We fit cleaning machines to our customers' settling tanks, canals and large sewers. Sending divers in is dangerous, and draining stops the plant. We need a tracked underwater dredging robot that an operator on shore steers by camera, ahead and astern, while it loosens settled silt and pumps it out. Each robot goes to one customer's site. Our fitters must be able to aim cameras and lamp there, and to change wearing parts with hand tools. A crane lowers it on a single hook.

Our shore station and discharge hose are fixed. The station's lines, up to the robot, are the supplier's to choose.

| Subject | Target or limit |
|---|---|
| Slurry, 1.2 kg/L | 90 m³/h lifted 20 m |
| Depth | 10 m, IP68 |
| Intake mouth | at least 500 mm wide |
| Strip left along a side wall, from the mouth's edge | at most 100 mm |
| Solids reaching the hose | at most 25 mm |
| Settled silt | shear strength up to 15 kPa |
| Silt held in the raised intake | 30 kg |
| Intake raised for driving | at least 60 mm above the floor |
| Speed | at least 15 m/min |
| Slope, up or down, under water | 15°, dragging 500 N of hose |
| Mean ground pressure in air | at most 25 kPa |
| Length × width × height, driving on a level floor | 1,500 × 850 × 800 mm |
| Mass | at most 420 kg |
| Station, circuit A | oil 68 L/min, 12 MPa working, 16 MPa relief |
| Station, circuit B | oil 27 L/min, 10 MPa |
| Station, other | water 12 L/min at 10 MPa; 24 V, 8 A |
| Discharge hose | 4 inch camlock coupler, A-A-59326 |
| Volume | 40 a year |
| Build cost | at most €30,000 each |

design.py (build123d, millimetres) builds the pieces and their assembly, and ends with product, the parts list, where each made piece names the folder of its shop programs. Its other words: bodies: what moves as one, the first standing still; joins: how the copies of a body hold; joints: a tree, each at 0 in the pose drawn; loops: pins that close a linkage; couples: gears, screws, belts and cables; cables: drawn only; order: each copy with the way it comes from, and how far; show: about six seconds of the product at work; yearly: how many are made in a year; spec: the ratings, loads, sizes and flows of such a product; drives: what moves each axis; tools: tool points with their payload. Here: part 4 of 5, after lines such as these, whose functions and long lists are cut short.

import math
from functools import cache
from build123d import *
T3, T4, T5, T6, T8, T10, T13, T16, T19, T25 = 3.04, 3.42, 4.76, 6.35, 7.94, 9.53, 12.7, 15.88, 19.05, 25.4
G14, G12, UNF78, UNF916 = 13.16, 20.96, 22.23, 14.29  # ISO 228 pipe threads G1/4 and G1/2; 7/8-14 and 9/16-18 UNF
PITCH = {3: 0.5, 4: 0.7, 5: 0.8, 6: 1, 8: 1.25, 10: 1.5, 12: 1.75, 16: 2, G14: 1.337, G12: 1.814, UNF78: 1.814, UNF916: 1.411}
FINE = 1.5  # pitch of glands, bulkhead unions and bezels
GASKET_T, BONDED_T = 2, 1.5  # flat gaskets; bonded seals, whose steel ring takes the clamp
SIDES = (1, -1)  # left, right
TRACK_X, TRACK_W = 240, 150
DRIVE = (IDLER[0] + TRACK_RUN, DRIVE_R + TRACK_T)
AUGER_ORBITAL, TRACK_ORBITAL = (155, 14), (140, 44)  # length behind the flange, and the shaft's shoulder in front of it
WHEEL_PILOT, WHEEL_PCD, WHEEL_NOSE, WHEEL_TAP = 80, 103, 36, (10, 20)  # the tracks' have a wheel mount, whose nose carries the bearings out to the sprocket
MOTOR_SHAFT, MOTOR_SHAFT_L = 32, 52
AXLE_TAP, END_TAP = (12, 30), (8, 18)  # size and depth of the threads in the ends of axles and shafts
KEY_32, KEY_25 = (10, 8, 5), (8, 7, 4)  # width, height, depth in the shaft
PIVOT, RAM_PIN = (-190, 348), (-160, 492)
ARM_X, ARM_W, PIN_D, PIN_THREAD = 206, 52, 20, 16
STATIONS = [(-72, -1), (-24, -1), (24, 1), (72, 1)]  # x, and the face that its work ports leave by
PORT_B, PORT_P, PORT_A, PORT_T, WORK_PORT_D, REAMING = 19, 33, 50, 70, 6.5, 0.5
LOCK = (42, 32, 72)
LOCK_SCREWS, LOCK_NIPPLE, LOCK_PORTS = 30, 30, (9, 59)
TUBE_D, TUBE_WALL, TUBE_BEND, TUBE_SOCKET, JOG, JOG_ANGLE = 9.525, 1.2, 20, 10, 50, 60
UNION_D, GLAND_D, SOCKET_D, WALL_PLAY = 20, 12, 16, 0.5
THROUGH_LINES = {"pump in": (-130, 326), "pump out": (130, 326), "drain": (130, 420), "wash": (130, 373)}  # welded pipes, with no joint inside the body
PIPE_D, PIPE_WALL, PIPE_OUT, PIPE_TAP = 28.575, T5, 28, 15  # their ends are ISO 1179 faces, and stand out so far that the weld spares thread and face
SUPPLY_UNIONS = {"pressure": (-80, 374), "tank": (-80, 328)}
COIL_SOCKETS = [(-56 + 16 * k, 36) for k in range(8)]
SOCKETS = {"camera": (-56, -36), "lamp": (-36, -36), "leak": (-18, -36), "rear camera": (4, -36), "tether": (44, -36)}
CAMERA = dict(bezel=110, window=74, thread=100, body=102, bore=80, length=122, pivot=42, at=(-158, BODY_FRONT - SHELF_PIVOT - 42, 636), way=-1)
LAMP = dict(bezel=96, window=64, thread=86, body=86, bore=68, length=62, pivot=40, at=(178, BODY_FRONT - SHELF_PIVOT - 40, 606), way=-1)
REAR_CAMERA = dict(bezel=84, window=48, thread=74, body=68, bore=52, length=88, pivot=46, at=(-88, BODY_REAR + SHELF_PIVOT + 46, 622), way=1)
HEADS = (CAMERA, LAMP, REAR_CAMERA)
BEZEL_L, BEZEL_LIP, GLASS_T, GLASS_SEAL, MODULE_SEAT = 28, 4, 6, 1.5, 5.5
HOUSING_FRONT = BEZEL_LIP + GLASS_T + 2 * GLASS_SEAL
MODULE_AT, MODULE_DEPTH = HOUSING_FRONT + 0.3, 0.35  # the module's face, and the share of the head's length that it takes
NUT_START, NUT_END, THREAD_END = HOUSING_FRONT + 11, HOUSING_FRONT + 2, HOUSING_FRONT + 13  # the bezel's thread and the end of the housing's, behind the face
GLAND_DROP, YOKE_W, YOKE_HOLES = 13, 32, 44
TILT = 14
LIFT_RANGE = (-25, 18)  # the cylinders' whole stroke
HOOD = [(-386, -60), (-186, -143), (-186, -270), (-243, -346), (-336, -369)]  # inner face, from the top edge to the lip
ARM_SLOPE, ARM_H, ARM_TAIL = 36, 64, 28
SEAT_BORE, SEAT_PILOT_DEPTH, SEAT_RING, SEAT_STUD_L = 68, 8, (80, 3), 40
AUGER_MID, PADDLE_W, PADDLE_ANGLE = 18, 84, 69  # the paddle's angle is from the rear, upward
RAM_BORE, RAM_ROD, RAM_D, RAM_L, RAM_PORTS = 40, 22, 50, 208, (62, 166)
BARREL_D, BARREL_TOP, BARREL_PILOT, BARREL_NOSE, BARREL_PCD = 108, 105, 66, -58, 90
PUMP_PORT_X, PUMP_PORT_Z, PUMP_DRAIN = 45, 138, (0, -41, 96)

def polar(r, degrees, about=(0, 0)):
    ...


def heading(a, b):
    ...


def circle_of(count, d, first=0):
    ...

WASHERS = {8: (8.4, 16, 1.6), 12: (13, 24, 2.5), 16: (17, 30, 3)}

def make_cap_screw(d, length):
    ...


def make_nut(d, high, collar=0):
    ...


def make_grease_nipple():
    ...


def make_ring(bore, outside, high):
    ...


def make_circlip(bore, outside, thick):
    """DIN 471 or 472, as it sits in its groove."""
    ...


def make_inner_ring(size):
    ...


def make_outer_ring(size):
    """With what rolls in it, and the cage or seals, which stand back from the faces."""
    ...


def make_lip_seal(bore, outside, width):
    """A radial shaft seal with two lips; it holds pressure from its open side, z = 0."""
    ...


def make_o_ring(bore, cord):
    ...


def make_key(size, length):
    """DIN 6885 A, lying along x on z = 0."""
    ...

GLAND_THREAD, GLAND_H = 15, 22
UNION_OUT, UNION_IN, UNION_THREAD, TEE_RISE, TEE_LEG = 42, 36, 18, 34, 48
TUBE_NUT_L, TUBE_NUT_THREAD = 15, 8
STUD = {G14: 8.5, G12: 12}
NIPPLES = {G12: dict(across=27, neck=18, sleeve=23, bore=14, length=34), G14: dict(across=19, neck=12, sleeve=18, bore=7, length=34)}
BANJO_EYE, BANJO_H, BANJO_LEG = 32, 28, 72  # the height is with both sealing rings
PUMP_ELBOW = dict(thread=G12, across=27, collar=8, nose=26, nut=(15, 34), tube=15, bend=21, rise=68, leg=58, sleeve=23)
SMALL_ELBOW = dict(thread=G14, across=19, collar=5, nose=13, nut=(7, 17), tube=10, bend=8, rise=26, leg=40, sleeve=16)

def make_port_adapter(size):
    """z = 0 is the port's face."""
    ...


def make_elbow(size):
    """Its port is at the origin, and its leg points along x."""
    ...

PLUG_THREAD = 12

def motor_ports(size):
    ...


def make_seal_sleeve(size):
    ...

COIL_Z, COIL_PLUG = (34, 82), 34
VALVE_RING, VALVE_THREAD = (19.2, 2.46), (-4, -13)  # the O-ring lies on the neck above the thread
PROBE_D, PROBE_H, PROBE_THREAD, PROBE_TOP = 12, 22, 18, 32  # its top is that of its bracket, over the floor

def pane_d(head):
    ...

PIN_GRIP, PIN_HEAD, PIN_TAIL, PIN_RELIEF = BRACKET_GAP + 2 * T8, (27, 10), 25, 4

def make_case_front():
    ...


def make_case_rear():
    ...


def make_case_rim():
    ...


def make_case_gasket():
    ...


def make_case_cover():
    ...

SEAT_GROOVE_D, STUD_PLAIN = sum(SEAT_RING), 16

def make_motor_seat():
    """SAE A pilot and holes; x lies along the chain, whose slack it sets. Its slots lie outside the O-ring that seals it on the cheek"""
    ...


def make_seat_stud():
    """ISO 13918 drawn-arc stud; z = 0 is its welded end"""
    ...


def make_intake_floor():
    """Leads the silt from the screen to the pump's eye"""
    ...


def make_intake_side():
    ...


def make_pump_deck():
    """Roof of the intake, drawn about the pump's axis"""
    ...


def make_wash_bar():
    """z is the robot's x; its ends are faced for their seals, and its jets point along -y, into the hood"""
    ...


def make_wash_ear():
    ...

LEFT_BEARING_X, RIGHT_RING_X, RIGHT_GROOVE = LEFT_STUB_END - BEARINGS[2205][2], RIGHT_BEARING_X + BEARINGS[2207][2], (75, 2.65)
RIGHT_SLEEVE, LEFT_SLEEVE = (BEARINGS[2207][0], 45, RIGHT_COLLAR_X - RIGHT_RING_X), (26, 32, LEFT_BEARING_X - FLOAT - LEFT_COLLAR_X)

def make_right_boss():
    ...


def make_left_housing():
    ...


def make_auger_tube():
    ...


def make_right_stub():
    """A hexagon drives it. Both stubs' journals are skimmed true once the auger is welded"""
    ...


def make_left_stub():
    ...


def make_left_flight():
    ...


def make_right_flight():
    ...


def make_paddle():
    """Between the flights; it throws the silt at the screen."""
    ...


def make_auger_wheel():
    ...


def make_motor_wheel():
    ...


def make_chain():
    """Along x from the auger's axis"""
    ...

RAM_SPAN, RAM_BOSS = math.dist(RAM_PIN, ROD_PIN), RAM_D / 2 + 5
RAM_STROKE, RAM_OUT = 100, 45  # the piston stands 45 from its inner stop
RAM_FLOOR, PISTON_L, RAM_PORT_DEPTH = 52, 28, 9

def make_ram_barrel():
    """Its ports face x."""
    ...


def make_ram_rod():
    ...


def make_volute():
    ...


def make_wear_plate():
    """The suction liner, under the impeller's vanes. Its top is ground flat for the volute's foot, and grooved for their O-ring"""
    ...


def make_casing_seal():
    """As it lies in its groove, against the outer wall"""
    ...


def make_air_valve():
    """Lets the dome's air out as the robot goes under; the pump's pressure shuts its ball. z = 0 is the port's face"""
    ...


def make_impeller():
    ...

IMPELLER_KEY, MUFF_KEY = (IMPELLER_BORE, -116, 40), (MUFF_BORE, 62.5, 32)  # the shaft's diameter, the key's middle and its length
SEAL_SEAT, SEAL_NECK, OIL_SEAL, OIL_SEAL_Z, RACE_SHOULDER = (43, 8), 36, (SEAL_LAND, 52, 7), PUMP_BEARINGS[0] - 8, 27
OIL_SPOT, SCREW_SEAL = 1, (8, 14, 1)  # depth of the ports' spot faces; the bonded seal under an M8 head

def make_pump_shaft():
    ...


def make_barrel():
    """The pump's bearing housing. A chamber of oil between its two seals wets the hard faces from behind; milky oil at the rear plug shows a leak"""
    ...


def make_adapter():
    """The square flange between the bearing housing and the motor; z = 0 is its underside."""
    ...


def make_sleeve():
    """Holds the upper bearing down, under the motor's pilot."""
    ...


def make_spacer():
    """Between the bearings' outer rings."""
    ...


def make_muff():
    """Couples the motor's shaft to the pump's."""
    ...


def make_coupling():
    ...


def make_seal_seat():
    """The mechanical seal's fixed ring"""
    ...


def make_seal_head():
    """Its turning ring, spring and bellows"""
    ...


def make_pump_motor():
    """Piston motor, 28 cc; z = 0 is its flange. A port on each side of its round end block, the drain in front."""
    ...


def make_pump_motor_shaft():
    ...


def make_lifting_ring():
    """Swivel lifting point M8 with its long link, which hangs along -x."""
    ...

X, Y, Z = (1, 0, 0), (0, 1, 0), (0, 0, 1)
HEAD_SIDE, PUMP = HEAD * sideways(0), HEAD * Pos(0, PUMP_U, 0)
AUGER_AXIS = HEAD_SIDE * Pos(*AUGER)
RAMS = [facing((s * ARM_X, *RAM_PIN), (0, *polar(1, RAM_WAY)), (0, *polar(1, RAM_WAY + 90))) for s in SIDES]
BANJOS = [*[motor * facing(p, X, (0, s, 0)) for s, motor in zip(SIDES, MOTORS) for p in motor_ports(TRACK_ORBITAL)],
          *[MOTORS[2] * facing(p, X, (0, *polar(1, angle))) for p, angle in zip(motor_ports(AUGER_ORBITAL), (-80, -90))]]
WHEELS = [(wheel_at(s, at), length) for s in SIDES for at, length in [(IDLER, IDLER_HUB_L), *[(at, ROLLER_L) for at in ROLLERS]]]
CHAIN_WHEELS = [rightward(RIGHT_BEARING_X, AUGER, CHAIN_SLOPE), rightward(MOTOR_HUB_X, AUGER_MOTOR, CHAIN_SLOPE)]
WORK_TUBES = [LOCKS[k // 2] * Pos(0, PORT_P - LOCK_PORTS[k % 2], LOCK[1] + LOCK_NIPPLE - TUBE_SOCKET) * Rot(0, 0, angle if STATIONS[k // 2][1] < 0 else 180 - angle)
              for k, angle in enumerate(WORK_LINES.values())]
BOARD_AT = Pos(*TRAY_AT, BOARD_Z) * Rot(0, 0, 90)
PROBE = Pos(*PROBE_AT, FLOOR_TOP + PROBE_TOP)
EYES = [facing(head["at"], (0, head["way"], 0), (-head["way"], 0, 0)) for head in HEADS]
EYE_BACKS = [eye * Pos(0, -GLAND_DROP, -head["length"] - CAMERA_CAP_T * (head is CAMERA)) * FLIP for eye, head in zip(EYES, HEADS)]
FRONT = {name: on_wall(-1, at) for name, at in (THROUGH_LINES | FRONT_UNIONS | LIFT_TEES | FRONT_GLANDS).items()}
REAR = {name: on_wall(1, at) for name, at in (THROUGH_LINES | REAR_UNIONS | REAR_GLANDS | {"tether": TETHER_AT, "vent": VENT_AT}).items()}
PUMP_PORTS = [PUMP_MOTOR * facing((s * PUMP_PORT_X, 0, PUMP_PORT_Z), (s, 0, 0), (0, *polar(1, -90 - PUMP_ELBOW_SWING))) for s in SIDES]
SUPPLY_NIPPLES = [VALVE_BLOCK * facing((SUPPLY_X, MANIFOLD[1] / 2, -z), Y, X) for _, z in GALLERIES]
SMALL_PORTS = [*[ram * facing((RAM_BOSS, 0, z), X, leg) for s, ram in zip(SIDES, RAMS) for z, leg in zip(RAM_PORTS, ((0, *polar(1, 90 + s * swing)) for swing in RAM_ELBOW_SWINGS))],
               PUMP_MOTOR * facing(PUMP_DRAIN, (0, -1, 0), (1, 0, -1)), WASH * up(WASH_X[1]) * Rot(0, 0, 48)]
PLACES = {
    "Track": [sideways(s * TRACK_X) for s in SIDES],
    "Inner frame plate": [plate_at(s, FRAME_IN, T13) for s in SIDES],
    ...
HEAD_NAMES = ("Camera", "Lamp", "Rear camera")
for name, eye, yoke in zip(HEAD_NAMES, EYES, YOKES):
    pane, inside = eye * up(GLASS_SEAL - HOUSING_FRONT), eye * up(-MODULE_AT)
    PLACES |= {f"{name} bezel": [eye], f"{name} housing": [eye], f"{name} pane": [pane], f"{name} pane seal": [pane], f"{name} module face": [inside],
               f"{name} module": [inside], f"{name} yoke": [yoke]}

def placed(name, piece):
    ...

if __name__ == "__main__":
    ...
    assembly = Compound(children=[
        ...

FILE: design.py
        *placed("Cylinder barrel", make_ram_barrel()),  # Cylinder barrel
        *placed("Cylinder rod", make_ram_rod()),  # Cylinder rod
        *placed("Case front wall", make_case_front()),  # Case front wall
        *placed("Case rear wall", make_case_rear()),  # Case rear wall
        *placed("Case rim", make_case_rim()),  # Case rim
        *placed("Case gasket", make_case_gasket()),  # Case gasket
        *placed("Case cover", make_case_cover()),  # Case cover
        *placed("Cover screw", make_cap_screw(6, 16)),  # Cover screw
        *placed("Grease nipple", make_grease_nipple()),  # Grease nipple
        *placed("Motor seat", make_motor_seat()),  # Motor seat
        *placed("Seat seal", make_o_ring(*SEAT_RING)),  # Seat seal
        *placed("Seat stud", make_seat_stud()),  # Seat stud
        *placed("Seat washer", make_ring(*WASHERS[12])),  # Seat washer
        *placed("Seat nut", make_nut(12, 10.8, 3.6)),  # Seat nut
        *placed("Auger chain wheel", make_auger_wheel()),  # Auger chain wheel
        *placed("Motor chain wheel", make_motor_wheel()),  # Motor chain wheel
        *placed("Chain", make_chain()),  # Chain
        *placed("Right bearing boss", make_right_boss()),  # Right bearing boss
        *placed("Right bearing inner", make_inner_ring(2207)),  # Right bearing inner
        *placed("Right bearing outer", make_outer_ring(2207)),  # Right bearing outer
        *placed("Bearing circlip", make_circlip(63, RIGHT_GROOVE[0], 2.5)),  # Bearing circlip
        *placed("Right seal sleeve", make_seal_sleeve(RIGHT_SLEEVE)),  # Right seal sleeve
        *placed("Right seal", make_lip_seal(RIGHT_SLEEVE[1], 72, 8)),  # Right seal
        *placed("Left bearing housing", make_left_housing()),  # Left bearing housing
        *placed("Left bearing inner", make_inner_ring(2205)),  # Left bearing inner
        *placed("Left bearing outer", make_outer_ring(2205)),  # Left bearing outer
        *placed("Left seal sleeve", make_seal_sleeve(LEFT_SLEEVE)),  # Left seal sleeve
        *placed("Left seal", make_lip_seal(LEFT_SLEEVE[1], 52, 7)),  # Left seal
        *placed("Auger tube", make_auger_tube()),  # Auger tube
        *placed("Right stub shaft", make_right_stub()),  # Right stub shaft
        *placed("Left stub shaft", make_left_stub()),  # Left stub shaft
        *placed("Left flight", make_left_flight()),  # Left flight
        *placed("Right flight", make_right_flight()),  # Right flight
        *placed("Paddle", make_paddle()),  # Paddle
        *placed("Wash bar", make_wash_bar()),  # Wash bar
        *placed("Wash bar ear", make_wash_ear()),  # Wash bar ear
        *placed("Intake floor", make_intake_floor()),  # Intake floor
        *placed("Intake side", make_intake_side()),  # Intake side
        *placed("Pump deck", make_pump_deck()),  # Pump deck
        *placed("Wear plate", make_wear_plate()),  # Wear plate
        *placed("Casing seal", make_casing_seal()),  # Casing seal
        *placed("Volute", make_volute()),  # Volute
        *placed("Air valve", make_air_valve()),  # Air valve
        *placed("Volute screw", make_cap_screw(10, 40)),  # Volute screw
        *placed("Impeller", make_impeller()),  # Impeller
        *placed("Pump shaft", make_pump_shaft()),  # Pump shaft
        *placed("Impeller key", make_key(KEY_25, IMPELLER_KEY[2])),  # Impeller key
        *placed("Muff key", make_key(KEY_25, MUFF_KEY[2])),  # Muff key
        *placed("Pump bearing inner", make_inner_ring(6206)),  # Pump bearing inner
        *placed("Pump bearing outer", make_outer_ring(6206)),  # Pump bearing outer
        *placed("Thrust bearing inner", make_inner_ring(7206)),  # Thrust bearing inner
        *placed("Thrust bearing outer", make_outer_ring(7206)),  # Thrust bearing outer
        *placed("Oil seal", make_lip_seal(*OIL_SEAL)),  # Oil seal
        *placed("Shaft seal seat", make_seal_seat()),  # Shaft seal seat
        *placed("Shaft seal head", make_seal_head()),  # Shaft seal head
        *placed("Pump bearing housing", make_barrel()),  # Pump bearing housing
        *placed("Housing seal", make_o_ring(BARREL_PILOT, 2)),  # Housing seal
        *placed("Housing screw seal", make_ring(*SCREW_SEAL)),  # Housing screw seal
        *placed("Bearing housing screw", make_cap_screw(8, 25)),  # Bearing housing screw
        *placed("Oil plug seal", make_ring(*SCREW_SEAL)),  # Oil plug seal
        *placed("Oil plug", make_cap_screw(8, 10)),  # Oil plug
        *placed("Bearing sleeve", make_sleeve()),  # Bearing sleeve
        *placed("Bearing spacer", make_spacer()),  # Bearing spacer
        *placed("Muff coupling", make_muff()),  # Muff coupling
        *placed("Motor adapter", make_adapter()),  # Motor adapter
        *placed("Adapter screw", make_cap_screw(5, 25)),  # Adapter screw
        *placed("Adapter seal", make_o_ring(80, 2)),  # Adapter seal
        *placed("Pump motor", make_pump_motor()),  # Pump motor
        *placed("Pump motor shaft", make_pump_motor_shaft()),  # Pump motor shaft
        *placed("Pump motor screw", make_cap_screw(8, 25)),  # Pump motor screw
        *placed("Pump adapter", make_port_adapter(PUMP_ELBOW)),  # Pump adapter
        *placed("Pump elbow", make_elbow(PUMP_ELBOW)),  # Pump elbow
        *placed("Lifting ring", make_lifting_ring()),  # Lifting ring
        *placed("Discharge coupling", make_coupling()),  # Discharge coupling
        *placed("Coupling seal", make_o_ring(105, 3)),  # Coupling seal
        *placed("Coupling screw", make_cap_screw(6, 20)),  # Coupling screw
    ])

# ---------------------------------------------------------------- the product
S235, S355, C45, WEAR, INOX, ALU, NBR = "mild steel S235", "structural steel S355", "steel C45", "wear steel 450 HB", "stainless steel 304", "aluminium 6061-T6", "rubber NBR"
PIN_STEEL, CAST_STEEL, DUCTILE = "stainless steel 420", "alloy steel 42CrMo4", "ductile iron"
ORANGE, YELLOW, BLACK, AUGER_BLACK, GUARD_GREY = "#e8461a paint", "#f5b20f paint", "#18191b paint", "#1c2226 paint", "#34373a paint"
BRIGHT, ZINC, BLACKENED = "stainless steel", "zinc steel", "blackened steel"
ORBITAL = "orbital hydraulic motor 250 cc, SAE A flange, 32 mm keyed shaft"
WHEEL_MOTOR = "orbital hydraulic wheel motor 250 cc, 80 mm pilot, 32 mm keyed shaft"
ROLLER_BEARING, SWIVEL_BEARING = "sealed spherical roller bearing BS2-2207-2RS, 35 x 72 x 28", "stainless self-aligning ball bearing 2205-2RS, 25 x 52 x 18"
PUMP_BEARING, THRUST_BEARING = "stainless ball bearing 6206-2RS, 30 x 62 x 16", "stainless angular contact ball bearing 7206-B-2RS, 30 x 62 x 16"
PISTON_MOTOR = "axial piston hydraulic motor 28 cc, 80 mm four-bolt flange"
RAM = "hydraulic cylinder, bore 40, rod 22, stroke 100, 16 MPa"
SHAFT_SEAL = "mechanical shaft seal 28 mm, silicon carbide"
CAMERA_MODULE, REAR_MODULE = "1080p camera module with four LEDs, 24 V 6 W", "small 1080p camera module with four LEDs, 24 V 4 W"
LAMP_MODULE = "LED module with six lenses, 24 V 12 W"


def made(name, material, finish, *threads):
    folder = "weld_boss" if name in ("Manifold boss", "Pivot stub", "Screen boss") else name.lower().replace(" ", "_")
    return {"folder": folder, "material": material, "finish": finish, **({"threads": list(threads)} if threads else {})}


def unit(name, finish, grams, *threads):
    return {"bought": name, "finish": finish, "grams": grams, **({"threads": list(threads)} if threads else {})}


def thread(male, d, start, end, pitch=None):
    point = lambda p: list(p) if isinstance(p, tuple) else [0, 0, p]
    return {"male": male, "d": d, "pitch": pitch or PITCH[d], "from": point(start), "to": point(end)}


screw = lambda name, finish=BRIGHT: {"bought": name, "material": INOX, "finish": finish}  # A2-70, the black ones oxidised; those without a lock nut are set with thread locker
clip = lambda name: {"bought": name, "material": "stainless spring steel 301", "finish": BRIGHT}
rubber = lambda name: {"bought": name, "material": NBR, "finish": "black rubber"}
depth_seal = lambda size: rubber(f"pressure shaft seal {size}, 5 bar, NBR with a stainless spring")  # fitted with its open side to the water
bonded = lambda size, thick=BONDED_T: {"bought": f"bonded seal {size} x {thick}, stainless ring with an NBR lip", "material": INOX, "finish": BRIGHT}
webbing = lambda name: {"bought": name, "material": "fabric", "finish": "#f1eee6 fabric", "grams": 300}
pane = lambda head: {"bought": f"toughened glass disc {pane_d(head)} x {GLASS_T}", "material": "glass", "finish": "clear"}
pane_seal = lambda head: {"bought": f"U-section pane seal {pane_d(head)} x {GLASS_T}", "material": "silicone", "finish": "black rubber"}
pin_thread = lambda grip: thread(True, PIN_THREAD, -grip - PIN_TAIL, 0.5 - grip - PIN_RELIEF)
port_threads = lambda size: [thread(False, G12, (x, y, z), (x - 13, y, z)) for x, y, z in motor_ports(size)]
shaft_thread = lambda size: thread(False, END_TAP[0], size[1] + MOTOR_SHAFT_L, size[1] + MOTOR_SHAFT_L - END_TAP[1])
adapter_threads = lambda size: [thread(True, size["thread"], 0, -STUD[size["thread"]]), thread(True, size["thread"], size["collar"], size["nose"])]
swivel_thread = lambda size: thread(False, size["thread"], size["nut"][0], size["nose"])
UNION_THREADS = [thread(True, UNION_D, 0, -UNION_THREAD, FINE), thread(True, UNF916, -UNION_THREAD - 4, -UNION_IN)]
LOCK_THREADS = [thread(True, UNF916, (0, PORT_P - z, LOCK[1] + LOCK_NIPPLE - 14), (0, PORT_P - z, LOCK[1] + LOCK_NIPPLE)) for z in LOCK_PORTS]
nose = lambda head, male=True: thread(male, head["thread"], *((-HOUSING_FRONT, -THREAD_END) if male else (-NUT_END, -NUT_START)), FINE)

PIECES = {
    "Inner frame plate": made("Inner frame plate", S355, BLACK),
    "Outer frame plate": made("Outer frame plate", S355, BLACK),
    "Frame deck": made("Frame deck", S355, BLACK),
    "Tension plate": made("Tension plate", S355, BLACK, thread(False, 16, 0, T16)),
    "Guard pad": made("Guard pad", S355, BLACK),
    "Track guard": made("Track guard", S355, GUARD_GREY),
    "Guard screw": screw("ISO4762 M10x20", BLACKENED),
    "Fork leg": made("Fork leg", S355, BLACK),
    "Fork bridge": made("Fork bridge", S355, BLACK),
    "Tension screw": screw("ISO4017 M16x80"),
    "Tension nut": screw("ISO4032 M16"),
    "Idler hub": made("Idler hub", S355, BLACK),
    "Idler": made("Idler", S355, BLACK),
    "Idler axle": made("Idler axle", INOX, BRIGHT),
    "Idler washer": screw("ISO7089 M12"),
    "Idler bolt": screw("ISO4017 M12x35"),
    "Roller": made("Roller", C45, BLACK),
    "Roller axle": made("Roller axle", INOX, BRIGHT),
    "Roller screw": screw("ISO4762 M12x30"),
    "Grease bolt": unit("stainless hexagon bolt M12 x 35 with a grease nipple", BRIGHT, 44, thread(True, 12, 0, -35)),
    "Axle shim": screw("shim washer DIN 988 13 x 19 x 1"),
    "Wheel bearing inner": {"bought": "BEARING 6204"},
    "Wheel bearing outer": {"bought": "BEARING 6204"},
    "Wheel seal sleeve": made("Wheel seal sleeve", PIN_STEEL, BRIGHT),
    "Wheel seal": depth_seal("25 x 47 x 7"),
    "Track motor": unit(WHEEL_MOTOR, "#9a9a9c paint", 7400, *port_threads(TRACK_ORBITAL), *[thread(False, WHEEL_TAP[0], (*p, 0), (*p, -WHEEL_TAP[1])) for p in circle_of(4, WHEEL_PCD, 45)]),
    "Track motor shaft": unit(WHEEL_MOTOR, "steel", 1100, shaft_thread(TRACK_ORBITAL)),
    "Track motor screw": screw("ISO4762 M10x30"),
    "Orbital motor": unit(ORBITAL, "#9a9a9c paint", 7000, *port_threads(AUGER_ORBITAL)),
    "Orbital motor shaft": unit(ORBITAL, "steel", 900, shaft_thread(AUGER_ORBITAL)),
    "Motor screw": screw("ISO4017 M12x25"),
    "Motor seal": {"bought": "ORING 82x2"},
    "Motor banjo": unit("banjo hose end G1/2 with crimp sleeve and two sealing rings", ZINC, 150),
    "Banjo bolt": unit("banjo bolt DIN 7643 G1/2", ZINC, 110, thread(True, G12, 0, -STUD[G12])),
    "Sprocket hub": made("Sprocket hub", C45, BLACK),
    "Sprocket": made("Sprocket", WEAR, BLACK),
    "Wheel screw": screw("ISO4762 M10x30", BLACKENED),
    "End washer": made("End washer", INOX, BRIGHT),
    "End screw": screw("ISO4762 M8x20"),
    "Track": {"bought": "rubber track 150 x 60 x 32, steel corded", "material": "rubber", "finish": "black rubber", "grams": 12500},
    "Cross tube": made("Cross tube", S355, YELLOW),
    "Cross flange": made("Cross flange", S355, YELLOW),
    "Frame screw": screw("ISO4762 M10x20"),
    "Riser": made("Riser", S355, YELLOW),
    "Tail plate": made("Tail plate", S355, YELLOW),
    "Ballast plate": made("Ballast plate", S235, BLACK),
    "Ballast screw": screw("ISO4762 M12x90", BLACKENED),
    "Body floor": made("Body floor", S355, YELLOW),
    "Left wall": made("Left wall", S355, YELLOW),
    "Right wall": made("Right wall", S355, YELLOW),
    "Through pipe": made("Through pipe", INOX, BRIGHT),
    "Hose nipple": unit("stainless hose nipple G1/2 with soft seal and swivel nut", BRIGHT, 120, thread(True, G12, 0, -STUD[G12])),
    "Body rim": made("Body rim", S355, YELLOW),
    "Lid gasket": made("Lid gasket", NBR, "black rubber"),
    "Lid": made("Lid", S355, YELLOW),
    "Lid screw": screw("ISO4762 M8x20", BLACKENED),
    "Outer bracket": made("Outer bracket", S355, YELLOW),
    "Inner bracket": made("Inner bracket", S355, YELLOW),
    "Bracket bridge": made("Bracket bridge", S355, YELLOW),
    "Rear eye": made("Rear eye", S355, YELLOW),
    "Shelf": made("Shelf", S355, YELLOW),
    "Manifold boss": made("Manifold boss", INOX, BRIGHT),
    "Manifold": made("Manifold", ALU, "aluminium"),
    "Manifold screw": screw("ISO4762 M8x100"),
    "Solenoid valve": unit("4/3 proportional solenoid cartridge valve, size 10, two coils 24 V 20 W with DT plugs", "black plastic", 850, thread(True, UNF78, *VALVE_THREAD)),
    "Valve seal": {"bought": "ORING 19.2x2.46"},
    "Relief block": unit("twin cross-port relief valve 10 MPa, flanged", ZINC, 750, *LOCK_THREADS),
    "Hydraulic lock": unit("twin pilot check valve with 10 MPa reliefs, flanged", ZINC, 750, *LOCK_THREADS),
    "Lock screw": screw("ISO4762 M6x45"),
    "Plug seal": bonded("14 x 18.7"),
    "Plug": unit("sealing plug DIN 908 G1/4, A2", BRIGHT, 17, thread(True, G14, 0, -PLUG_THREAD)),
    "Supply nipple": unit("stainless hose nipple G1/4 with soft seal and swivel nut", BRIGHT, 60, thread(True, G14, 0, -STUD[G14])),
    "Small adapter": unit("stainless port adapter G1/4 with soft seal", BRIGHT, 22, *adapter_threads(SMALL_ELBOW)),
    "Small elbow": unit("stainless hose elbow G1/4 with swivel nut and crimp sleeve", BRIGHT, 55, swivel_thread(SMALL_ELBOW)),
    "Work tube": made("Work tube", INOX, BRIGHT),
    "Tube nut": unit("stainless compression nut with ferrule for 3/8 inch tube", BRIGHT, 18, thread(False, UNF916, -TUBE_NUT_THREAD, 0)),
    "Hose nut": unit("stainless compression nut with ferrule for a hose's 3/8 inch standpipe", BRIGHT, 18, thread(False, UNF916, -TUBE_NUT_THREAD, 0)),
    "Bulkhead union": unit("bulkhead hose union M20 x 1.5", BRIGHT, 150, *UNION_THREADS),
    "Bulkhead tee": unit("bulkhead hose tee M20 x 1.5", BRIGHT, 280, *UNION_THREADS),
    "Body relief valve": unit("stainless housing relief valve M20 x 1.5, opens outward at 0.3 bar, 40 L/min", BRIGHT, 110, UNION_THREADS[0]),
    "Union seal": bonded("20.7 x 28"),
    "Union nut": screw("ISO4035 M20x1.5"),
    "Cable gland": unit("stainless cable gland M12 x 1.5, long thread, IP68 to 5 bar", BRIGHT, 24, thread(True, GLAND_D, 0, -GLAND_THREAD, FINE)),
    "Gland seal": bonded("12.7 x 18"),
    "Gland nut": screw("ISO4035 M12x1.5"),
    "Tether socket": unit("wet-mate supply socket, 10 pins, 24 V 10 A, IP68, M16 x 1.5, with its lead", "brass", 110, thread(True, SOCKET_D, 0, -16, FINE)),
    "Tether socket nut": screw("ISO4035 M16x1.5"),
    "Tether socket seal": bonded("16.7 x 24"),
    "Board tray": made("Board tray", S235, YELLOW),
    "Standoff": {"bought": "STANDOFF M3x8"},
    "Driver board": made("Driver board", "FR4", "green"),
    "Board screw": screw("ISO4762 M3x8"),
    "Probe bracket": made("Probe bracket", S235, YELLOW),
    "Leak probe": unit("optical leak switch M12 x 1.5 for oil and water, 5 V, with its three-core lead", "black plastic", 15, thread(True, PROBE_D, 0, -PROBE_THREAD, FINE)),
    "Camera housing": made("Camera housing", INOX, BRIGHT, nose(CAMERA)),
    "Camera bezel": made("Camera bezel", INOX, BRIGHT, nose(CAMERA, False)),
    "Camera pane": pane(CAMERA),
    "Camera pane seal": pane_seal(CAMERA),
    "Camera module face": unit(CAMERA_MODULE, "black plastic", 15),
    "Camera module": unit(CAMERA_MODULE, "anodised aluminium", 140),
    "Camera yoke": made("Camera yoke", INOX, BRIGHT),
    "Camera cap": made("Camera cap", INOX, BRIGHT),
    "Camera cap seal": {"bought": "ORING 75x3"},
    "Camera cap screw": screw("ISO4762 M5x16"),
    "Lamp housing": made("Lamp housing", INOX, BRIGHT, nose(LAMP)),
    "Lamp bezel": made("Lamp bezel", INOX, BRIGHT, nose(LAMP, False)),
    "Lamp pane": pane(LAMP),
    "Lamp pane seal": pane_seal(LAMP),
    "Lamp module face": unit(LAMP_MODULE, "black plastic", 10),
    "Lamp module": unit(LAMP_MODULE, "anodised aluminium", 110),
    "Lamp yoke": made("Lamp yoke", INOX, BRIGHT),
    "Rear camera housing": made("Rear camera housing", INOX, BRIGHT, nose(REAR_CAMERA)),
    "Rear camera bezel": made("Rear camera bezel", INOX, BRIGHT, nose(REAR_CAMERA, False)),
    "Rear camera pane": pane(REAR_CAMERA),
    "Rear camera pane seal": pane_seal(REAR_CAMERA),
    "Rear camera module face": unit(REAR_MODULE, "black plastic", 8),
    "Rear camera module": unit(REAR_MODULE, "anodised aluminium", 70),
    "Rear camera yoke": made("Rear camera yoke", INOX, BRIGHT),
    "Pivot stub": made("Pivot stub", INOX, BRIGHT),
    "Tilt washer": screw("ISO7089 M8"),
    "Tilt screw": screw("ISO4762 M8x16"),
    "Yoke washer": screw("ISO7089 M8"),
    "Yoke screw": screw("ISO4762 M8x16", BLACKENED),
    "Front sling": webbing("polyester webbing sling with two eyes, EN 1492-1, 1 t, 1.8 m"),
    "Rear sling": webbing("polyester webbing sling with two eyes, EN 1492-1, 1 t, 2.25 m"),
    "Master link": unit("forged link with a screw gate, 2 t", "#d0142c paint", 520),
    "Hood": made("Hood", S355, ORANGE),
    "Screen": made("Screen", S235, BLACK),
    "Screen boss": made("Screen boss", INOX, BRIGHT),
    "Screen screw": screw("ISO4762 M8x20", BLACKENED),
    "Cheek": made("Cheek", S355, ORANGE),
    "Hood boss": made("Hood boss", S355, ORANGE),
    "End plate": made("End plate", S355, GUARD_GREY),
    "End plate washer": screw("ISO7089 M12"),
    "End plate screw": screw("ISO4762 M12x30", BLACKENED),
    "Housing washer": screw("ISO7089 M8"),
    "Housing screw": screw("ISO4762 M8x25", BLACKENED),
    "Arm side": made("Arm side", S355, ORANGE),
    "Arm top": made("Arm top", S355, ORANGE),
    "Arm bottom": made("Arm bottom", S355, ORANGE),
    "Pivot boss": made("Pivot boss", S355, ORANGE),
    "Pivot bush": made("Pivot bush", "phosphor bronze", "bronze"),
    "Lug": made("Lug", S355, ORANGE),
    "Lug web": made("Lug web", S355, ORANGE),
    "Bracket pin": made("Bracket pin", PIN_STEEL, BLACKENED, pin_thread(PIN_GRIP)),
    "Lug pin": made("Lug pin", PIN_STEEL, BLACKENED, pin_thread(ARM_W)),
    "Pin washer": screw("ISO7089 M16"),
    "Pin nut": screw("ISO7040 M16"),
    "Cylinder barrel": unit(RAM, "#26272a paint", 1900, *[thread(False, G14, (RAM_BOSS, 0, z), (RAM_BOSS - RAM_PORT_DEPTH, 0, z)) for z in RAM_PORTS]),
    "Cylinder rod": unit(RAM, "#77797d paint", 950),
    "Case front wall": made("Case front wall", S235, ORANGE),
    "Case rear wall": made("Case rear wall", S235, ORANGE),
    "Case rim": made("Case rim", S355, ORANGE),
    "Case gasket": made("Case gasket", NBR, "black rubber"),
    "Case cover": made("Case cover", S355, BLACK),
    "Cover screw": screw("ISO4762 M6x16", BLACKENED),
    "Grease nipple": unit("stainless grease nipple DIN 71412 A M6", BRIGHT, 3, thread(True, 6, 0, -5.5)),
    "Motor seat": made("Motor seat", S355, ORANGE),
    "Seat seal": {"bought": "ORING 80x3"},
    "Seat stud": {**screw("weld stud ISO 13918 RD M12 x 40, A2"), "threads": [thread(True, 12, SEAT_STUD_L, STUD_PLAIN)]},
    "Seat washer": screw("ISO7089 M12"),
    "Seat nut": screw("ISO7040 M12"),
    "Auger chain wheel": unit("chain sprocket 16B-1, 13 teeth, hardened, 30 mm hexagon bore", BLACKENED, 1150),
    "Motor chain wheel": unit("chain sprocket 16B-1, 13 teeth, hardened, bore 32 with keyway", BLACKENED, 1300),
    "Chain": unit("roller chain ISO 606 16B-1, 30 links, zinc flake coated", "steel", 2050),
    "Right bearing boss": made("Right bearing boss", S355, ORANGE),
    "Right bearing inner": unit(ROLLER_BEARING, "steel", 90),
    "Right bearing outer": unit(ROLLER_BEARING, "steel", 430),
    "Bearing circlip": clip("circlip DIN 472 72 x 2.5, stainless"),
    "Right seal sleeve": made("Right seal sleeve", PIN_STEEL, BRIGHT),
    "Right seal": depth_seal("45 x 72 x 8"),
    "Left bearing housing": made("Left bearing housing", S355, BLACK),
    "Left bearing inner": unit(SWIVEL_BEARING, BRIGHT, 50),
    "Left bearing outer": unit(SWIVEL_BEARING, BRIGHT, 110),
    "Left seal sleeve": made("Left seal sleeve", PIN_STEEL, BRIGHT),
    "Left seal": depth_seal("32 x 52 x 7"),
    "Auger tube": made("Auger tube", S355, AUGER_BLACK),
    "Right stub shaft": made("Right stub shaft", INOX, AUGER_BLACK),
    "Left stub shaft": made("Left stub shaft", INOX, AUGER_BLACK),
    "Left flight": made("Left flight", S355, AUGER_BLACK),
    "Right flight": made("Right flight", S355, AUGER_BLACK),
    "Paddle": made("Paddle", S355, AUGER_BLACK),
    "Wash bar": made("Wash bar", INOX, BRIGHT),
    "Wash bar ear": made("Wash bar ear", S355, ORANGE),
    "Intake floor": made("Intake floor", S355, ORANGE),
    "Intake side": made("Intake side", S355, ORANGE),
    "Pump deck": made("Pump deck", S355, ORANGE),
    "Wear plate": made("Wear plate", WEAR, ORANGE),
    "Casing seal": rubber("O-ring 290 x 4, NBR 70"),
    "Volute": made("Volute", DUCTILE, ORANGE),
    "Air valve": unit("stainless air release valve G1/4 with rubber ball and soft seal, 6 bar", BRIGHT, 40, thread(True, G14, 0, -STUD[G14])),
    "Volute screw": screw("ISO4762 M10x40"),
    "Impeller": made("Impeller", CAST_STEEL, BLACK),
    "Pump shaft": made("Pump shaft", INOX, BRIGHT),
    "Impeller key": unit("parallel key DIN 6885 A 8 x 7 x 40", BRIGHT, 17),
    "Muff key": unit("parallel key DIN 6885 A 8 x 7 x 32", BRIGHT, 13),
    "Pump bearing inner": unit(PUMP_BEARING, BRIGHT, 65),
    "Pump bearing outer": unit(PUMP_BEARING, BRIGHT, 135),
    "Thrust bearing inner": unit(THRUST_BEARING, BRIGHT, 70),
    "Thrust bearing outer": unit(THRUST_BEARING, BRIGHT, 135),
    "Oil seal": depth_seal("28 x 52 x 7"),
    "Shaft seal seat": unit(SHAFT_SEAL, "dark grey", 25),
    "Shaft seal head": unit(SHAFT_SEAL, BRIGHT, 70),
    "Pump bearing housing": made("Pump bearing housing", S355, ORANGE),
    "Housing seal": {"bought": "ORING 66x2"},
    "Housing screw seal": bonded("8.7 x 14", SCREW_SEAL[2]),
    "Bearing housing screw": screw("ISO4762 M8x25"),
    "Oil plug seal": bonded("8.7 x 14", SCREW_SEAL[2]),
    "Oil plug": screw("ISO4762 M8x10"),
    "Bearing sleeve": made("Bearing sleeve", INOX, BRIGHT),
    "Bearing spacer": made("Bearing spacer", INOX, BRIGHT),
    "Muff coupling": made("Muff coupling", C45, "steel"),
    "Motor adapter": made("Motor adapter", S355, ORANGE),
    "Adapter screw": screw("ISO4762 M5x25"),
    "Adapter seal": {"bought": "ORING 80x2"},
    "Pump motor": unit(PISTON_MOTOR, "#d2d0c8 paint", 6000, thread(False, G14, PUMP_DRAIN, (0, PUMP_DRAIN[1] + 12, PUMP_DRAIN[2])), *[thread(False, G12, (s * PUMP_PORT_X, 0, PUMP_PORT_Z), (s * (PUMP_PORT_X - 13), 0, PUMP_PORT_Z)) for s in SIDES]),
    "Pump motor shaft": unit(PISTON_MOTOR, "steel", 400),
    "Pump motor screw": screw("ISO4762 M8x25"),
    "Pump adapter": unit("port adapter G1/2 with soft seal", ZINC, 70, *adapter_threads(PUMP_ELBOW)),
    "Pump elbow": unit("long hose elbow G1/2 with swivel nut and crimp sleeve", ZINC, 170, swivel_thread(PUMP_ELBOW)),
    "Lifting ring": unit("swivel lifting point M8 with long link", BRIGHT, 120, thread(True, 8, 0, -10)),
    "Discharge coupling": made("Discharge coupling", ALU, "aluminium"),
    "Coupling seal": {"bought": "ORING 105x3"},
    "Coupling screw": screw("ISO4762 M6x20"),
}


def every(*names):
    return [f"{name}-{k + 1}" for name in names for k in range(len(PLACES[name]))]


def share(part, parts, *names):
    """The copies of these pieces that belong to one of so many like units."""
    return [copy for name in names for copy in every(name)[part * len(PLACES[name]) // parts:(part + 1) * len(PLACES[name]) // parts]]


def one(name, k=0):
    return every(name)[k]


def point(place, at=(0, 0, 0)):
    return [round(v, 3) for v in (place * Pos(*at)).position]


def way(place, along=Z):
    return [round(v, 6) for v in (place * Pos(*along)).position - place.position]


SIDE_NAMES = ("left", "right")
WHEEL_NAMES = [f"{side} {wheel}" for side in SIDE_NAMES for wheel in ("idler", "front roller", "middle roller", "rear roller")]
WHEEL_COPIES = [copy for i in (0, 1) for copy in (one("Idler hub", i), *share(i, 2, "Roller"))]
AXLE_COPIES = [copy for i in (0, 1) for copy in (one("Idler axle", i), *share(i, 2, "Roller axle"))]

BODIES = {"chassis": ["Body floor-1"]}
for k, name in enumerate(WHEEL_NAMES):
    BODIES[name] = [WHEEL_COPIES[k], *share(k, 8, "Wheel bearing outer", "Wheel seal")]

for i, side in enumerate(SIDE_NAMES):
    BODIES[f"{side} idler"] += [one("Idler", i), *share(2 * i + 1, 4, "Wheel screw")]
    BODIES[f"{side} sprocket"] = [*[one(name, i) for name in ("Sprocket", "Sprocket hub", "Track motor shaft", "End washer", "End screw")], *share(2 * i, 4, "Wheel screw")]
    BODIES[f"{side} barrel"] = [one("Cylinder barrel", i), *share(i, 3, "Small adapter", "Small elbow")]
    BODIES[f"{side} rod"] = [one("Cylinder rod", i)]
BODIES["auger"] = [*every("Auger tube", "Right stub shaft", "Left stub shaft", "Left flight", "Right flight", "Paddle", "Right bearing inner", "Left bearing inner", "Right seal sleeve",
                          "Left seal sleeve", "Auger chain wheel"), "End washer-3", "End screw-3"]
BODIES["auger motor"] = ["Orbital motor shaft-1", "Motor chain wheel-1", "End washer-5", "End screw-5"]
BODIES["impeller"] = [*every("Impeller", "Pump shaft", "Impeller key", "Muff key", "Pump bearing inner", "Thrust bearing inner", "Shaft seal head", "Muff coupling", "Pump motor shaft"), "End washer-4", "End screw-4"]
BODIES["head"] = [*every("Hood", "Screen", "Screen boss", "Screen screw", "Cheek", "Hood boss", "End plate", "End plate washer", "End plate screw", "Housing washer", "Housing screw", "Arm side",
                         "Arm top", "Arm bottom", "Pivot boss", "Pivot bush", "Lug", "Lug web", "Lug pin", "Case front wall", "Case rear wall", "Case rim", "Case gasket",
                         "Case cover", "Cover screw", "Motor seat", "Seat seal", "Seat stud", "Seat washer", "Seat nut", "Chain", "Right bearing boss", "Right bearing outer", "Bearing circlip", "Right seal", "Left bearing housing",
                         "Left bearing outer", "Left seal", "Wash bar", "Wash bar ear", "Intake floor", "Intake side", "Pump deck", "Wear plate", "Volute", "Volute screw",
                         "Pump bearing outer", "Thrust bearing outer", "Oil seal", "Shaft seal seat", "Pump bearing housing", "Bearing housing screw", "Bearing sleeve", "Bearing spacer", "Motor adapter",
                         "Adapter screw", "Adapter seal", "Pump motor", "Pump motor screw", "Pump adapter", "Pump elbow", "Lifting ring", "Discharge coupling", "Coupling seal", "Coupling screw",
                         "Grease nipple", "Orbital motor", "Motor screw", "Motor seal", "Casing seal", "Housing seal", "Housing screw seal", "Oil plug", "Oil plug seal", "Air valve"),
                  *share(2, 3, "Motor banjo", "Banjo bolt", "Pin washer", "Pin nut", "Small adapter", "Small elbow"), "Plug seal-5", "Plug-5"]


def joined(how, first, others):
    return [[first, other, how] for other in others]


# MIG fillets; TIG on the stainless pieces; the studs by drawn arc
JOINS = [
    *joined("weld", "Body floor-1", every("Riser", "Tail plate", "Left wall", "Right wall", "Manifold boss", "Board tray", "Probe bracket")), *joined("weld", "Tail plate-1", every("Riser")),
    *[["Left wall-1" if x > 0 else "Right wall-1", pipe, "weld"] for pipe, (x, _) in zip(every("Through pipe"), THROUGH_LINES.values())],
    *[join for k, tube in enumerate(every("Work tube")) for join in joined("crimp", tube, share(k, len(WORK_TUBES), "Tube nut"))],
    *joined("weld", "Body rim-1", every("Left wall", "Right wall", "Shelf")), ["Left wall-1", "Right wall-1", "weld"],
    *[join for k, tube in enumerate(every("Cross tube")) for join in joined("weld", tube, every("Cross flange")[k::2] + every("Riser"))],
    *joined("press", "Board tray-1", every("Standoff")),
    *joined("weld", "Hood-1", every("Cheek", "Hood boss", "Screen boss", "Arm side", "Lug", "Wash bar ear", "Intake side", "Intake floor", "Pump deck")),
    *joined("weld", "Cheek-1", every("Right bearing boss", "Case front wall", "Case rear wall", "Seat stud")),
    *joined("weld", "Case rim-1", every("Case front wall", "Case rear wall")), ["Case front wall-1", "Case rear wall-1", "weld"],
    *joined("weld", "Pump deck-1", every("Intake side")), *joined("weld", "Intake floor-1", every("Intake side")), *joined("weld", "Wash bar-1", every("Wash bar ear")),
    *joined("weld", "Auger tube-1", every("Right stub shaft", "Left stub shaft", "Left flight", "Right flight", "Paddle")),
    *joined("press", "Right bearing boss-1", every("Right bearing outer", "Right seal")), *joined("press", "Right stub shaft-1", every("Right bearing inner", "Right seal sleeve")),
    ["Left stub shaft-1", "Left seal sleeve-1", "press"],
    ["Right bearing boss-1", "Bearing circlip-1", "snap"], *joined("press", "Left bearing housing-1", every("Left bearing outer", "Left seal")),
    *joined("press", "Pump shaft-1", every("Pump bearing inner", "Thrust bearing inner", "Shaft seal head")), *joined("press", "Pump bearing housing-1", every("Oil seal", "Shaft seal seat")),
    *joined("rests", "Front sling-1", every("Outer bracket", "Lid")), *joined("rests", "Rear sling-1", every("Rear eye", "Lid")), ["Master link-1", "Lid-1", "rests"],
]
for i, wall in enumerate(("Left wall-1", "Right wall-1")):
    mine = lambda *names: share(i, 2, *names)
    for plate in mine("Inner frame plate", "Outer frame plate"):
        JOINS += joined("weld", plate, mine("Frame deck", "Tension plate"))
    JOINS += joined("weld", one("Outer frame plate", i), mine("Guard pad")) + joined("weld", one("Fork bridge", i), mine("Fork leg"))
    JOINS += joined("weld", wall, mine("Outer bracket", "Inner bracket", "Rear eye")) + joined("weld", one("Bracket bridge", i), mine("Outer bracket", "Inner bracket"))
    for plate, lug in zip(mine("Arm side"), mine("Lug")):
        JOINS += joined("weld", plate, [*mine("Arm top", "Arm bottom", "Pivot boss"), lug])
    JOINS += joined("weld", one("Lug web", i), mine("Lug")) + joined("press", one("Pivot boss", i), mine("Pivot bush"))
for k in range(8):
    JOINS += joined("press", WHEEL_COPIES[k], share(k, 8, "Wheel bearing outer", "Wheel seal")) + joined("press", AXLE_COPIES[k], share(k, 8, "Wheel bearing inner", "Wheel seal sleeve"))
for k, name in enumerate(HEAD_NAMES):
    JOINS += joined("weld", f"{name} housing-1", share(k, 3, "Pivot stub"))


def hinge(name, on, moves, at, axis, **more):
    return {"name": name, "type": "hinge", "on": on, "moves": moves, "at": at, "axis": axis, **more}


JOINTS = [
    hinge("lift", "chassis", "head", [0, *PIVOT], [-1, 0, 0], range=LIFT_RANGE),
    hinge("auger", "head", "auger", point(AUGER_AXIS), X),
    hinge("auger motor", "head", "auger motor", point(CHAIN_WHEELS[1]), X),
    hinge("impeller", "head", "impeller", point(PUMP), way(PUMP)),
    *[hinge(f"{side} track", "chassis", f"{side} sprocket", [s * TRACK_X, *DRIVE], X) for s, side in zip(SIDES, SIDE_NAMES)],
    *[hinge(name, "chassis", name, point(place), X) for name, (place, _) in zip(WHEEL_NAMES, WHEELS)],
    *[hinge(f"{side} cylinder", "chassis", f"{side} barrel", point(ram), X) for side, ram in zip(SIDE_NAMES, RAMS)],
    *[{"name": f"{side} stroke", "type": "slide", "on": f"{side} barrel", "moves": f"{side} rod", "at": point(ram), "axis": way(ram), "range": [-RAM_OUT, RAM_STROKE - RAM_OUT]}
      for side, ram in zip(SIDE_NAMES, RAMS)],
]


# ---------------------------------------------------------------- hoses and cables
def via(body, at, along):
    return [body, list(at), [round(v, 4) for v in Vector(*along).normalized()]]


def port(body, place, at, along, arrive=False):
    """Where a line leaves a fitting, or arrives at it."""
    return via(body, point(place, at), [-v if arrive else v for v in way(place, along)])


elbow_end = lambda body, place, size=SMALL_ELBOW: port(body, place, (size["leg"], 0, size["rise"]), X)
banjo_end = lambda body, k, arrive=False: port(body, BANJOS[k], (BANJO_LEG, 0, BANJO_H / 2), X, arrive)
outside = lambda place, arrive=True: port("chassis", place, (0, 0, UNION_OUT), Z, arrive)
pipe_end = lambda name: port("chassis", FRONT[name], (0, 0, PIPE_OUT + NIPPLES[G12]["length"]), Z, True)
within = lambda place: port("chassis", place, (0, 0, TUBE_NUT_THREAD - TUBE_NUT_L - UNION_IN), (0, 0, -1), True)
tee_end = lambda name, s: port("chassis", FRONT[name], (s * TEE_LEG, 0, TEE_RISE), (s, 0, 0), True)
fixed = lambda at, along: via("chassis", at, along)
line = lambda d, *through: {"d": d, "finish": "black rubber", "through": list(through)}
into = lambda gland: [port("chassis", gland, (0, 0, z), Z, True) for z in (GLAND_H + 3, -GLAND_THREAD)]
out_of = lambda k: [port("chassis", EYES[k], (0, -GLAND_DROP, -MODULE_AT - MODULE_DEPTH * HEADS[k]["length"]), (0, 0, -1)), port("chassis", EYE_BACKS[k], (0, 0, GLAND_H + 3), Z)]

# Cables end at the board's plugs, so far above it
PLUG_H = 12
socket = lambda at, arrive=True: port("chassis", BOARD_AT, (*at, PLUG_H), Z, arrive)
DOWN, FORE = (0, 0, -1), (0, -1, 0)


def coil_lead(k):
    """Up from its socket, across in a lane of its own, and round into the coil's plug."""
    start, end = socket(COIL_SOCKETS[k], False), port("chassis", PLACES["Solenoid valve"][k // 2], (0, COIL_PLUG, COIL_Z[1 - k % 2]), Y, True)
    (x, lane, z), (station, plug, high) = start[1], end[1]
    rise = max(high - z, 26)
    return line(4, start, fixed((x - min(rise, 46), lane, z + rise), (-1, 0, 0)), fixed((station + plug - lane, lane, high), (-1, 0, 0)), end)


# Supplies, from the station's 22 kW power unit (its stop buttons drop the motor's contactor and the 24 V; all valves then centre):
#   oil 68 L/min, 12 MPa at work and 16 at its relief: pipe "pump in", through the body to the pump motor; back by the pipes "pump out" and "drain"
#   oil 10 MPa, 27 L/min: rear union "pressure" to the manifold, back by "tank"
#     valve 1 and relief block: auger motor; valve 2 and lock: both lift cylinders; valves 3, 4 and locks: right and left track motor
#   water 10 MPa, 12 L/min: pipe "wash", through the body to the wash bar
#   24 V 8 A, RS-485 and two video lines: tether socket to the driver board
#     Q2 to Q9, each behind a 1.5 A fuse: one valve coil each, pulsed to set the flow (0.83 A, four at once); Q10, behind 1 A: lamp (0.5 A); all nine limit their own current
#     24 V behind 0.75 A: both cameras (0.4 A); 5 V and an ADC input: optical leak switch
# Hoses are SAE 100R17, 21 MPa. Their least bend radius, and what they keep over the whole lift:
#   pump DN12: 90 and 100; auger DN8: 55 and 79; tracks and supply DN8: 55 and 60; cylinders, drain and wash DN6: 50 and 78
CABLES = [
    *[line(19, elbow_end("head", place, PUMP_ELBOW), via("head", (s * 120, -178, 429), (s * 0.1, 0.2, -1)), fixed((s * 128, -113, 341), (s * 0.05, 1, -0.55)),
           fixed((s * 130, -31, 325), (0, 1, 0.1)), pipe_end(name)) for s, place, name in zip(SIDES, PUMP_PORTS, ("pump out", "pump in"))],
    line(13, elbow_end("head", SMALL_PORTS[4]), via("head", (92, -184, 454), (0.6, 0.55, -1)), fixed((129, -93, 407), (0.15, 1, 0.05)), pipe_end("drain")),
    line(15, banjo_end("head", 4), via("head", (-84, -299, 358), (0.75, 1, -0.15)), via("head", (-64, -225, 352), (-0.1, 1, 0)), via("head", (-85, -165, 360), (-0.6, 1, 0.35)), outside(FRONT["auger A"])),
    line(15, banjo_end("head", 5), via("head", (-76, -315, 349), (1, 0.9, 0.1)), via("head", (-45, -254, 358), (0.1, 1, 0.15)), via("head", (-53, -201, 365), (-0.4, 1, 0.1)), outside(FRONT["auger B"])),
    line(13, elbow_end("head", SMALL_PORTS[5]), via("head", (140, -266, 382), (0.1, 1, 0.5)), via("head", (153, -177, 392), (0.1, 1, -0.4)), pipe_end("wash")),
    *[line(12, elbow_end(f"{side} barrel", SMALL_PORTS[2 * i]), fixed((s * 172, -53, 459), (-s * 0.65, 1, 0.1)), fixed((s * 106, 4, 450), (-s, 0.45, -0.35)), tee_end("lower", s))
      for i, (s, side) in enumerate(zip(SIDES, SIDE_NAMES))],
    *[line(12, elbow_end(f"{side} barrel", SMALL_PORTS[2 * i + 1]), via(f"{side} barrel", (s * 160, -210, 432), (-s * 0.15, 1, 0.2)), fixed((s * 158, -70, 424), (-s * 0.2, 1, -0.4)),
           fixed((s * 116, -5, 397), (-s, 0.7, -0.3)), tee_end("raise", s)) for i, (s, side) in enumerate(zip(SIDES, SIDE_NAMES))],
    line(15, outside(REAR["left A"], False), fixed((46, 627, 369), (0.85, 1, -0.9)), fixed((106, 645, 301), (0.8, -0.35, -1)), banjo_end("chassis", 0, True)),
    line(15, outside(REAR["left B"], False), fixed((39, 602, 333), (0.8, 1, -0.6)), fixed((77, 623, 301), (1, 0.05, -1)), fixed((106, 608, 259), (0.35, -0.65, -1)),
         banjo_end("chassis", 1, True)),
    line(15, outside(REAR["right A"], False), fixed((-40, 625, 353), (-0.5, 0.6, -1)), fixed((-102, 624, 287), (-1, -0.65, -0.6)), banjo_end("chassis", 2, True)),
    line(15, outside(REAR["right B"], False), fixed((-49, 619, 316), (-0.8, 0.8, -1)), fixed((-101, 618, 242), (-0.55, -0.7, -1)), banjo_end("chassis", 3, True)),
    *[line(15, port("chassis", place, (0, 0, NIPPLES[G14]["length"]), Z), within(REAR[name])) for place, name in zip(SUPPLY_NIPPLES, SUPPLY_UNIONS)],
    *[coil_lead(k) for k in range(8)],
    line(10, port("chassis", REAR["tether"], (0, 0, -16), DOWN), fixed((236, 267, 490), (0.15, -1, -0.3)), socket(SOCKETS["tether"])),
    line(6, *out_of(0), fixed((-122, 182, 606), (1, 0, -0.3)), fixed((-76, 120, 580), FORE), fixed((-75, 40, 568), (0, -1, -0.3)), fixed((-75, -4, 524), (0, 0.05, -1)),
         *into(FRONT["camera"]), fixed((-48, 132, 496), (1, 1, 0.15)), fixed((219, 121, 485), (0.9, -0.25, -1)), socket(SOCKETS["camera"])),
    line(6, *out_of(1), fixed((145, 108, 584), (-1, 0, -0.2)), fixed((100, 62, 570), (0, -1, -0.1)), fixed((92, -6, 524), DOWN),
         *into(FRONT["lamp"]), fixed((125, 128, 506), (1, 0.7, 0.15)), fixed((209, 142, 484), (1, -0.2, -0.65)), socket(SOCKETS["lamp"])),
    line(6, *out_of(2), fixed((-56, 430, 604), X), fixed((-14, 496, 592), (0, 1, -0.2)), fixed((-22, 578, 510), DOWN),
         *into(REAR["rear camera"]), fixed((12, 398, 475), (1, -1, 0.5)), fixed((231, 201, 495), (0.5, -0.75, -1)), socket(SOCKETS["rear camera"])),
    line(3, port("chassis", PROBE, (0, 0, PROBE_H), Z), fixed((228, 200, 474), (0.35, -1, -0.1)), fixed((240, 166, 456), (0.3, -0.85, -1)), socket(SOCKETS["leak"])),
]


# ---------------------------------------------------------------- order of assembly
def put(copies, along=None, travel=0):
    """Straight in from that way."""
    copies = [copies] if isinstance(copies, str) else copies
    return {"put": copies, **({"from": list(along), "travel": travel} if along else {})}


def steered(copies, *moves):
    """In by several straight moves (way, length), which are listed from its place outward."""
    return {"put": [copies] if isinstance(copies, str) else copies, "path": [[round(v * length, 3) for v in along] for along, length in moves]}


def along_z(name, ks, travel, back=False):
    """Steps for copies that each go in along their own axis."""
    steps = {}
    for k in range(len(PLACES[name])) if ks is None else ks:
        steps.setdefault(tuple(v + 0.0 for v in way(PLACES[name][k], DOWN if back else Z)), []).append(one(name, k))
    return [put(copies, along, travel) for along, copies in steps.items()]


def built_aside(name, steps, along, travel):
    return [{"group": name, "steps": steps}, put("@" + name, along, travel)]


LEFT, RIGHT = X, (-1, 0, 0)
head_way = lambda angle: (0, *polar(1, angle - TILT))  # the angle is from the head's rear, upward
PUMP_UP, PUMP_DOWN, OFF_TOP = head_way(90), head_way(270), head_way(heading(*HOOD[:2]) + 90)


def wheel_steps(k, out, back):
    steps = [put(AXLE_COPIES[k], out, 130)]
    for end, along in ((2 * k, out), (2 * k + 1, back)):
        steps += [put([one("Wheel bearing inner", end), one("Wheel bearing outer", end)], along, 45), put(one("Wheel seal sleeve", end), along, 25), put(one("Wheel seal", end), along, 25)]
    return steps


def track_unit(i):
    side, (out, back) = SIDE_NAMES[i], ((LEFT, RIGHT), (RIGHT, LEFT))[i]
    mine = lambda *names: share(i, 2, *names)
    fork = [put(mine("Fork bridge")), put(mine("Fork leg")[0], back, 20), put(mine("Fork leg")[1], out, 20)]
    idler = [put(mine("Idler hub")), put(mine("Idler"), out, 70), put(share(2 * i + 1, 4, "Wheel screw"), out, 70), *wheel_steps(4 * i, out, back), *built_aside(f"{side} fork", fork, Y, 240)]
    steps = [put(mine("Inner frame plate")), put(mine("Frame deck"), out, 20), put(mine("Tension plate"), out, 130), put(mine("Outer frame plate"), out, 20), put(mine("Guard pad"), out, 20),
             *built_aside(f"{side} tensioner", [put(mine("Tension screw")), put(mine("Tension nut"), FORE, 70)], Y, 600),
             *built_aside(f"{side} idler", idler, FORE, 230), put(share(4 * i, 8, "Axle shim"), FORE, 90), *along_z("Idler washer", (2 * i, 2 * i + 1), 20), *along_z("Idler bolt", (i,), 50),
             *along_z("Grease bolt", (4 * i,), 50)]
    for k in range(4 * i + 1, 4 * i + 4):
        steps += [*built_aside(WHEEL_NAMES[k], [put(WHEEL_COPIES[k]), *wheel_steps(k, out, back)], DOWN, 110), put(share(k, 8, "Axle shim"), DOWN, 50)]
    return [*steps, put(mine("Roller screw"), back, 45), *along_z("Grease bolt", range(4 * i + 1, 4 * i + 4), 50),
            put(mine("Track motor", "Track motor shaft"), back, 110), put(mine("Track motor screw"), out, 40)]


def track_drive(i):
    out, mine = (LEFT, RIGHT)[i], lambda *names: share(i, 2, *names)
    sprocket = [put(mine("Sprocket hub")), put(mine("Sprocket"), out, 30), put(share(2 * i, 4, "Wheel screw"), out, 40)]
    return [put(share(i, 3, "Motor banjo"), Y, 30), put(share(i, 3, "Banjo bolt"), Y, 50), *built_aside(f"{SIDE_NAMES[i]} sprocket", sprocket, out, 170),
            put(one("End washer", i), out, 120), put(one("End screw", i), out, 130),
            {"put": mine("Track"), "in_place": "wound"},  # endless: it is levered over the wheels with the idler run back
            put(mine("Track guard"), out, 20), put(mine("Guard screw"), out, 30)]


def elbow_steps(ks):
    return along_z("Small adapter", ks, 20) + along_z("Small elbow", ks, 15)


def work_tube_steps(k):
    """The tube goes down inside the rim and into its valve block; the union is then pushed through the wall on to its other end."""
    nuts, along, back = share(k, len(WORK_TUBES), "Tube nut"), way(WORK_TUBES[k]), way(WORK_TUBES[k], DOWN)
    group = {"group": f"tube {k + 1}", "steps": [put(one("Work tube", k)), put(nuts[0], back, 25), put(nuts[1], along, 25)]}
    return [group, steered(f"@tube {k + 1}", (along, TUBE_SOCKET + 0.5), (Z, 70 if k % 2 else 20), (LEFT, 15), (back, 22), (Z, 200))]


def eye_steps(k):
    name, eye, pair = HEAD_NAMES[k], EYES[k], (2 * k, 2 * k + 1)
    ahead, behind, it = way(eye), way(eye, DOWN), lambda *parts: [f"{name} {part}-1" for part in parts]
    cap = [*built_aside("camera cap", [put("Camera cap-1"), put("Camera cap seal-1", ahead, 20)], behind, 30), put(every("Camera cap screw"), behind, 30)]
    pane_steps = [put(it("pane")), {"put": it("pane seal"), "in_place": "opened"}]
    steps = [put(it("housing")), *along_z("Pivot stub", pair, 30), put(it("module", "module face"), ahead, 60), *built_aside(f"{name.lower()} pane", pane_steps, ahead, 20),
             put(it("bezel"), ahead, 40), *cap * (HEADS[k] is CAMERA), put(one("Gland seal", k), behind, 20), put(one("Cable gland", k), behind, 20)]
    return [put(it("yoke"), Z, 30), put(share(k, 3, "Yoke washer"), Z, 140), put(share(k, 3, "Yoke screw"), Z, 140), *built_aside(name.lower(), steps, Z, 130),
            *along_z("Tilt washer", pair, 20), *along_z("Tilt screw", pair, 25)]


def arm_steps(i):
    (inner, outer), (out, back) = share(i, 2, "Arm side"), ((LEFT, RIGHT), (RIGHT, LEFT))[i]
    arm = [put(inner), put(share(i, 2, "Arm top", "Arm bottom"), out, 20), put(outer, out, 20), put(one("Pivot boss", i), out, 60)]
    lug = [put(one("Lug web", i)), put(one("Lug", 2 * i), back, 20), put(one("Lug", 2 * i + 1), out, 20)]
    return built_aside(f"{SIDE_NAMES[i]} arm", arm, head_way(ARM_SLOPE), 120) + built_aside(f"{SIDE_NAMES[i]} lug", lug, OFF_TOP, 180)


MAIN_FRAME = [
    put(every("Body floor")), put(every("Manifold boss", "Probe bracket"), Z, 30), *built_aside("tray", [put("Board tray-1"), put(every("Standoff"), Z, 20)], Z, 60), put(every("Riser"), DOWN, 20), put("Tail plate-1", Y, 80),
    *built_aside("cross members", [put(every("Cross tube")), put(share(0, 2, "Cross flange"), LEFT, 20), put(share(1, 2, "Cross flange"), RIGHT, 20)], DOWN, 30),
    put("Left wall-1", Z, 80), put("Right wall-1", Z, 230), put(every("Through pipe"), Y, 500), put("Body rim-1", Z, 20), put(every("Inner bracket"), FORE, 30), put(every("Bracket bridge"), FORE, 260),
    put(one("Outer bracket", 0), LEFT, 80), put(one("Outer bracket", 1), RIGHT, 80), put(every("Rear eye"), Y, 30), put(every("Shelf"), Z, 40)]
CARTRIDGES = [step for k in range(len(STATIONS)) for step in built_aside(f"valve {k + 1}", [put(one("Solenoid valve", k)), put(one("Valve seal", k), DOWN, 70)], Z, 80)]
VALVE_STEPS = [put("Manifold-1"), *CARTRIDGES, *along_z("Plug seal", range(4), 20), *along_z("Plug", range(4), 20), *along_z("Supply nipple", None, 20), *along_z("Relief block", None, 20),
               *along_z("Hydraulic lock", None, 20), *along_z("Lock screw", None, 80)]
AUGER_STEPS = [put("Auger tube-1"), put("Left flight-1", LEFT, 230), put("Right flight-1", RIGHT, 250), put("Paddle-1", head_way(PADDLE_ANGLE), 90), put("Right stub shaft-1", RIGHT, 40),
               put("Left stub shaft-1", LEFT, 40), put("Right seal sleeve-1", RIGHT, 90), put("Left seal sleeve-1", LEFT, 40)]
# The chain case is welded up on the cheek, and the bearing's seat bored, before the cheek goes on to the hood
CHEEK_STEPS = [put("Cheek-1"), put("Right bearing boss-1", LEFT, 20), put(every("Seat stud"), LEFT, 20), put("Case front wall-1", RIGHT, 20), put("Case rear wall-1", RIGHT, 60), put("Case rim-1", RIGHT, 20)]
AUGER_DRIVE = [{"group": "motor seat", "steps": [put("Motor seat-1"), put("Seat seal-1", RIGHT, 20)]}, steered("@motor seat", (LEFT, 42), (head_way(62), 240)),
               *[steered(every(name), (LEFT, 22), (head_way(62), 240)) for name in ("Seat washer", "Seat nut")],
               {"group": "auger motor", "steps": [put(every("Orbital motor", "Orbital motor shaft")), put("Motor seal-1", RIGHT, 80), *along_z("Motor banjo", (4, 5), 30), *along_z("Banjo bolt", (4, 5), 50)]},
               steered("@auger motor", (LEFT, 23), (head_way(88), 13), (LEFT, 45), (head_way(62), 220)),
               *[steered(copy, (LEFT, 26), (head_way(angle), 200)) for copy, angle in zip(every("Motor screw"), (0, 120))]]
LEFT_BEARING = [put("Left bearing housing-1"), put(every("Left bearing inner", "Left bearing outer"), RIGHT, 40), put("Left seal-1", RIGHT, 20)]
SPINDLE = [put("Pump shaft-1"), put(every("Thrust bearing inner", "Thrust bearing outer"), PUMP_DOWN, 190), put("Bearing spacer-1", PUMP_DOWN, 175),
           put(every("Pump bearing inner", "Pump bearing outer"), PUMP_DOWN, 150),
           put("Muff key-1", LEFT, 30), put("Muff coupling-1", PUMP_UP, 50)]
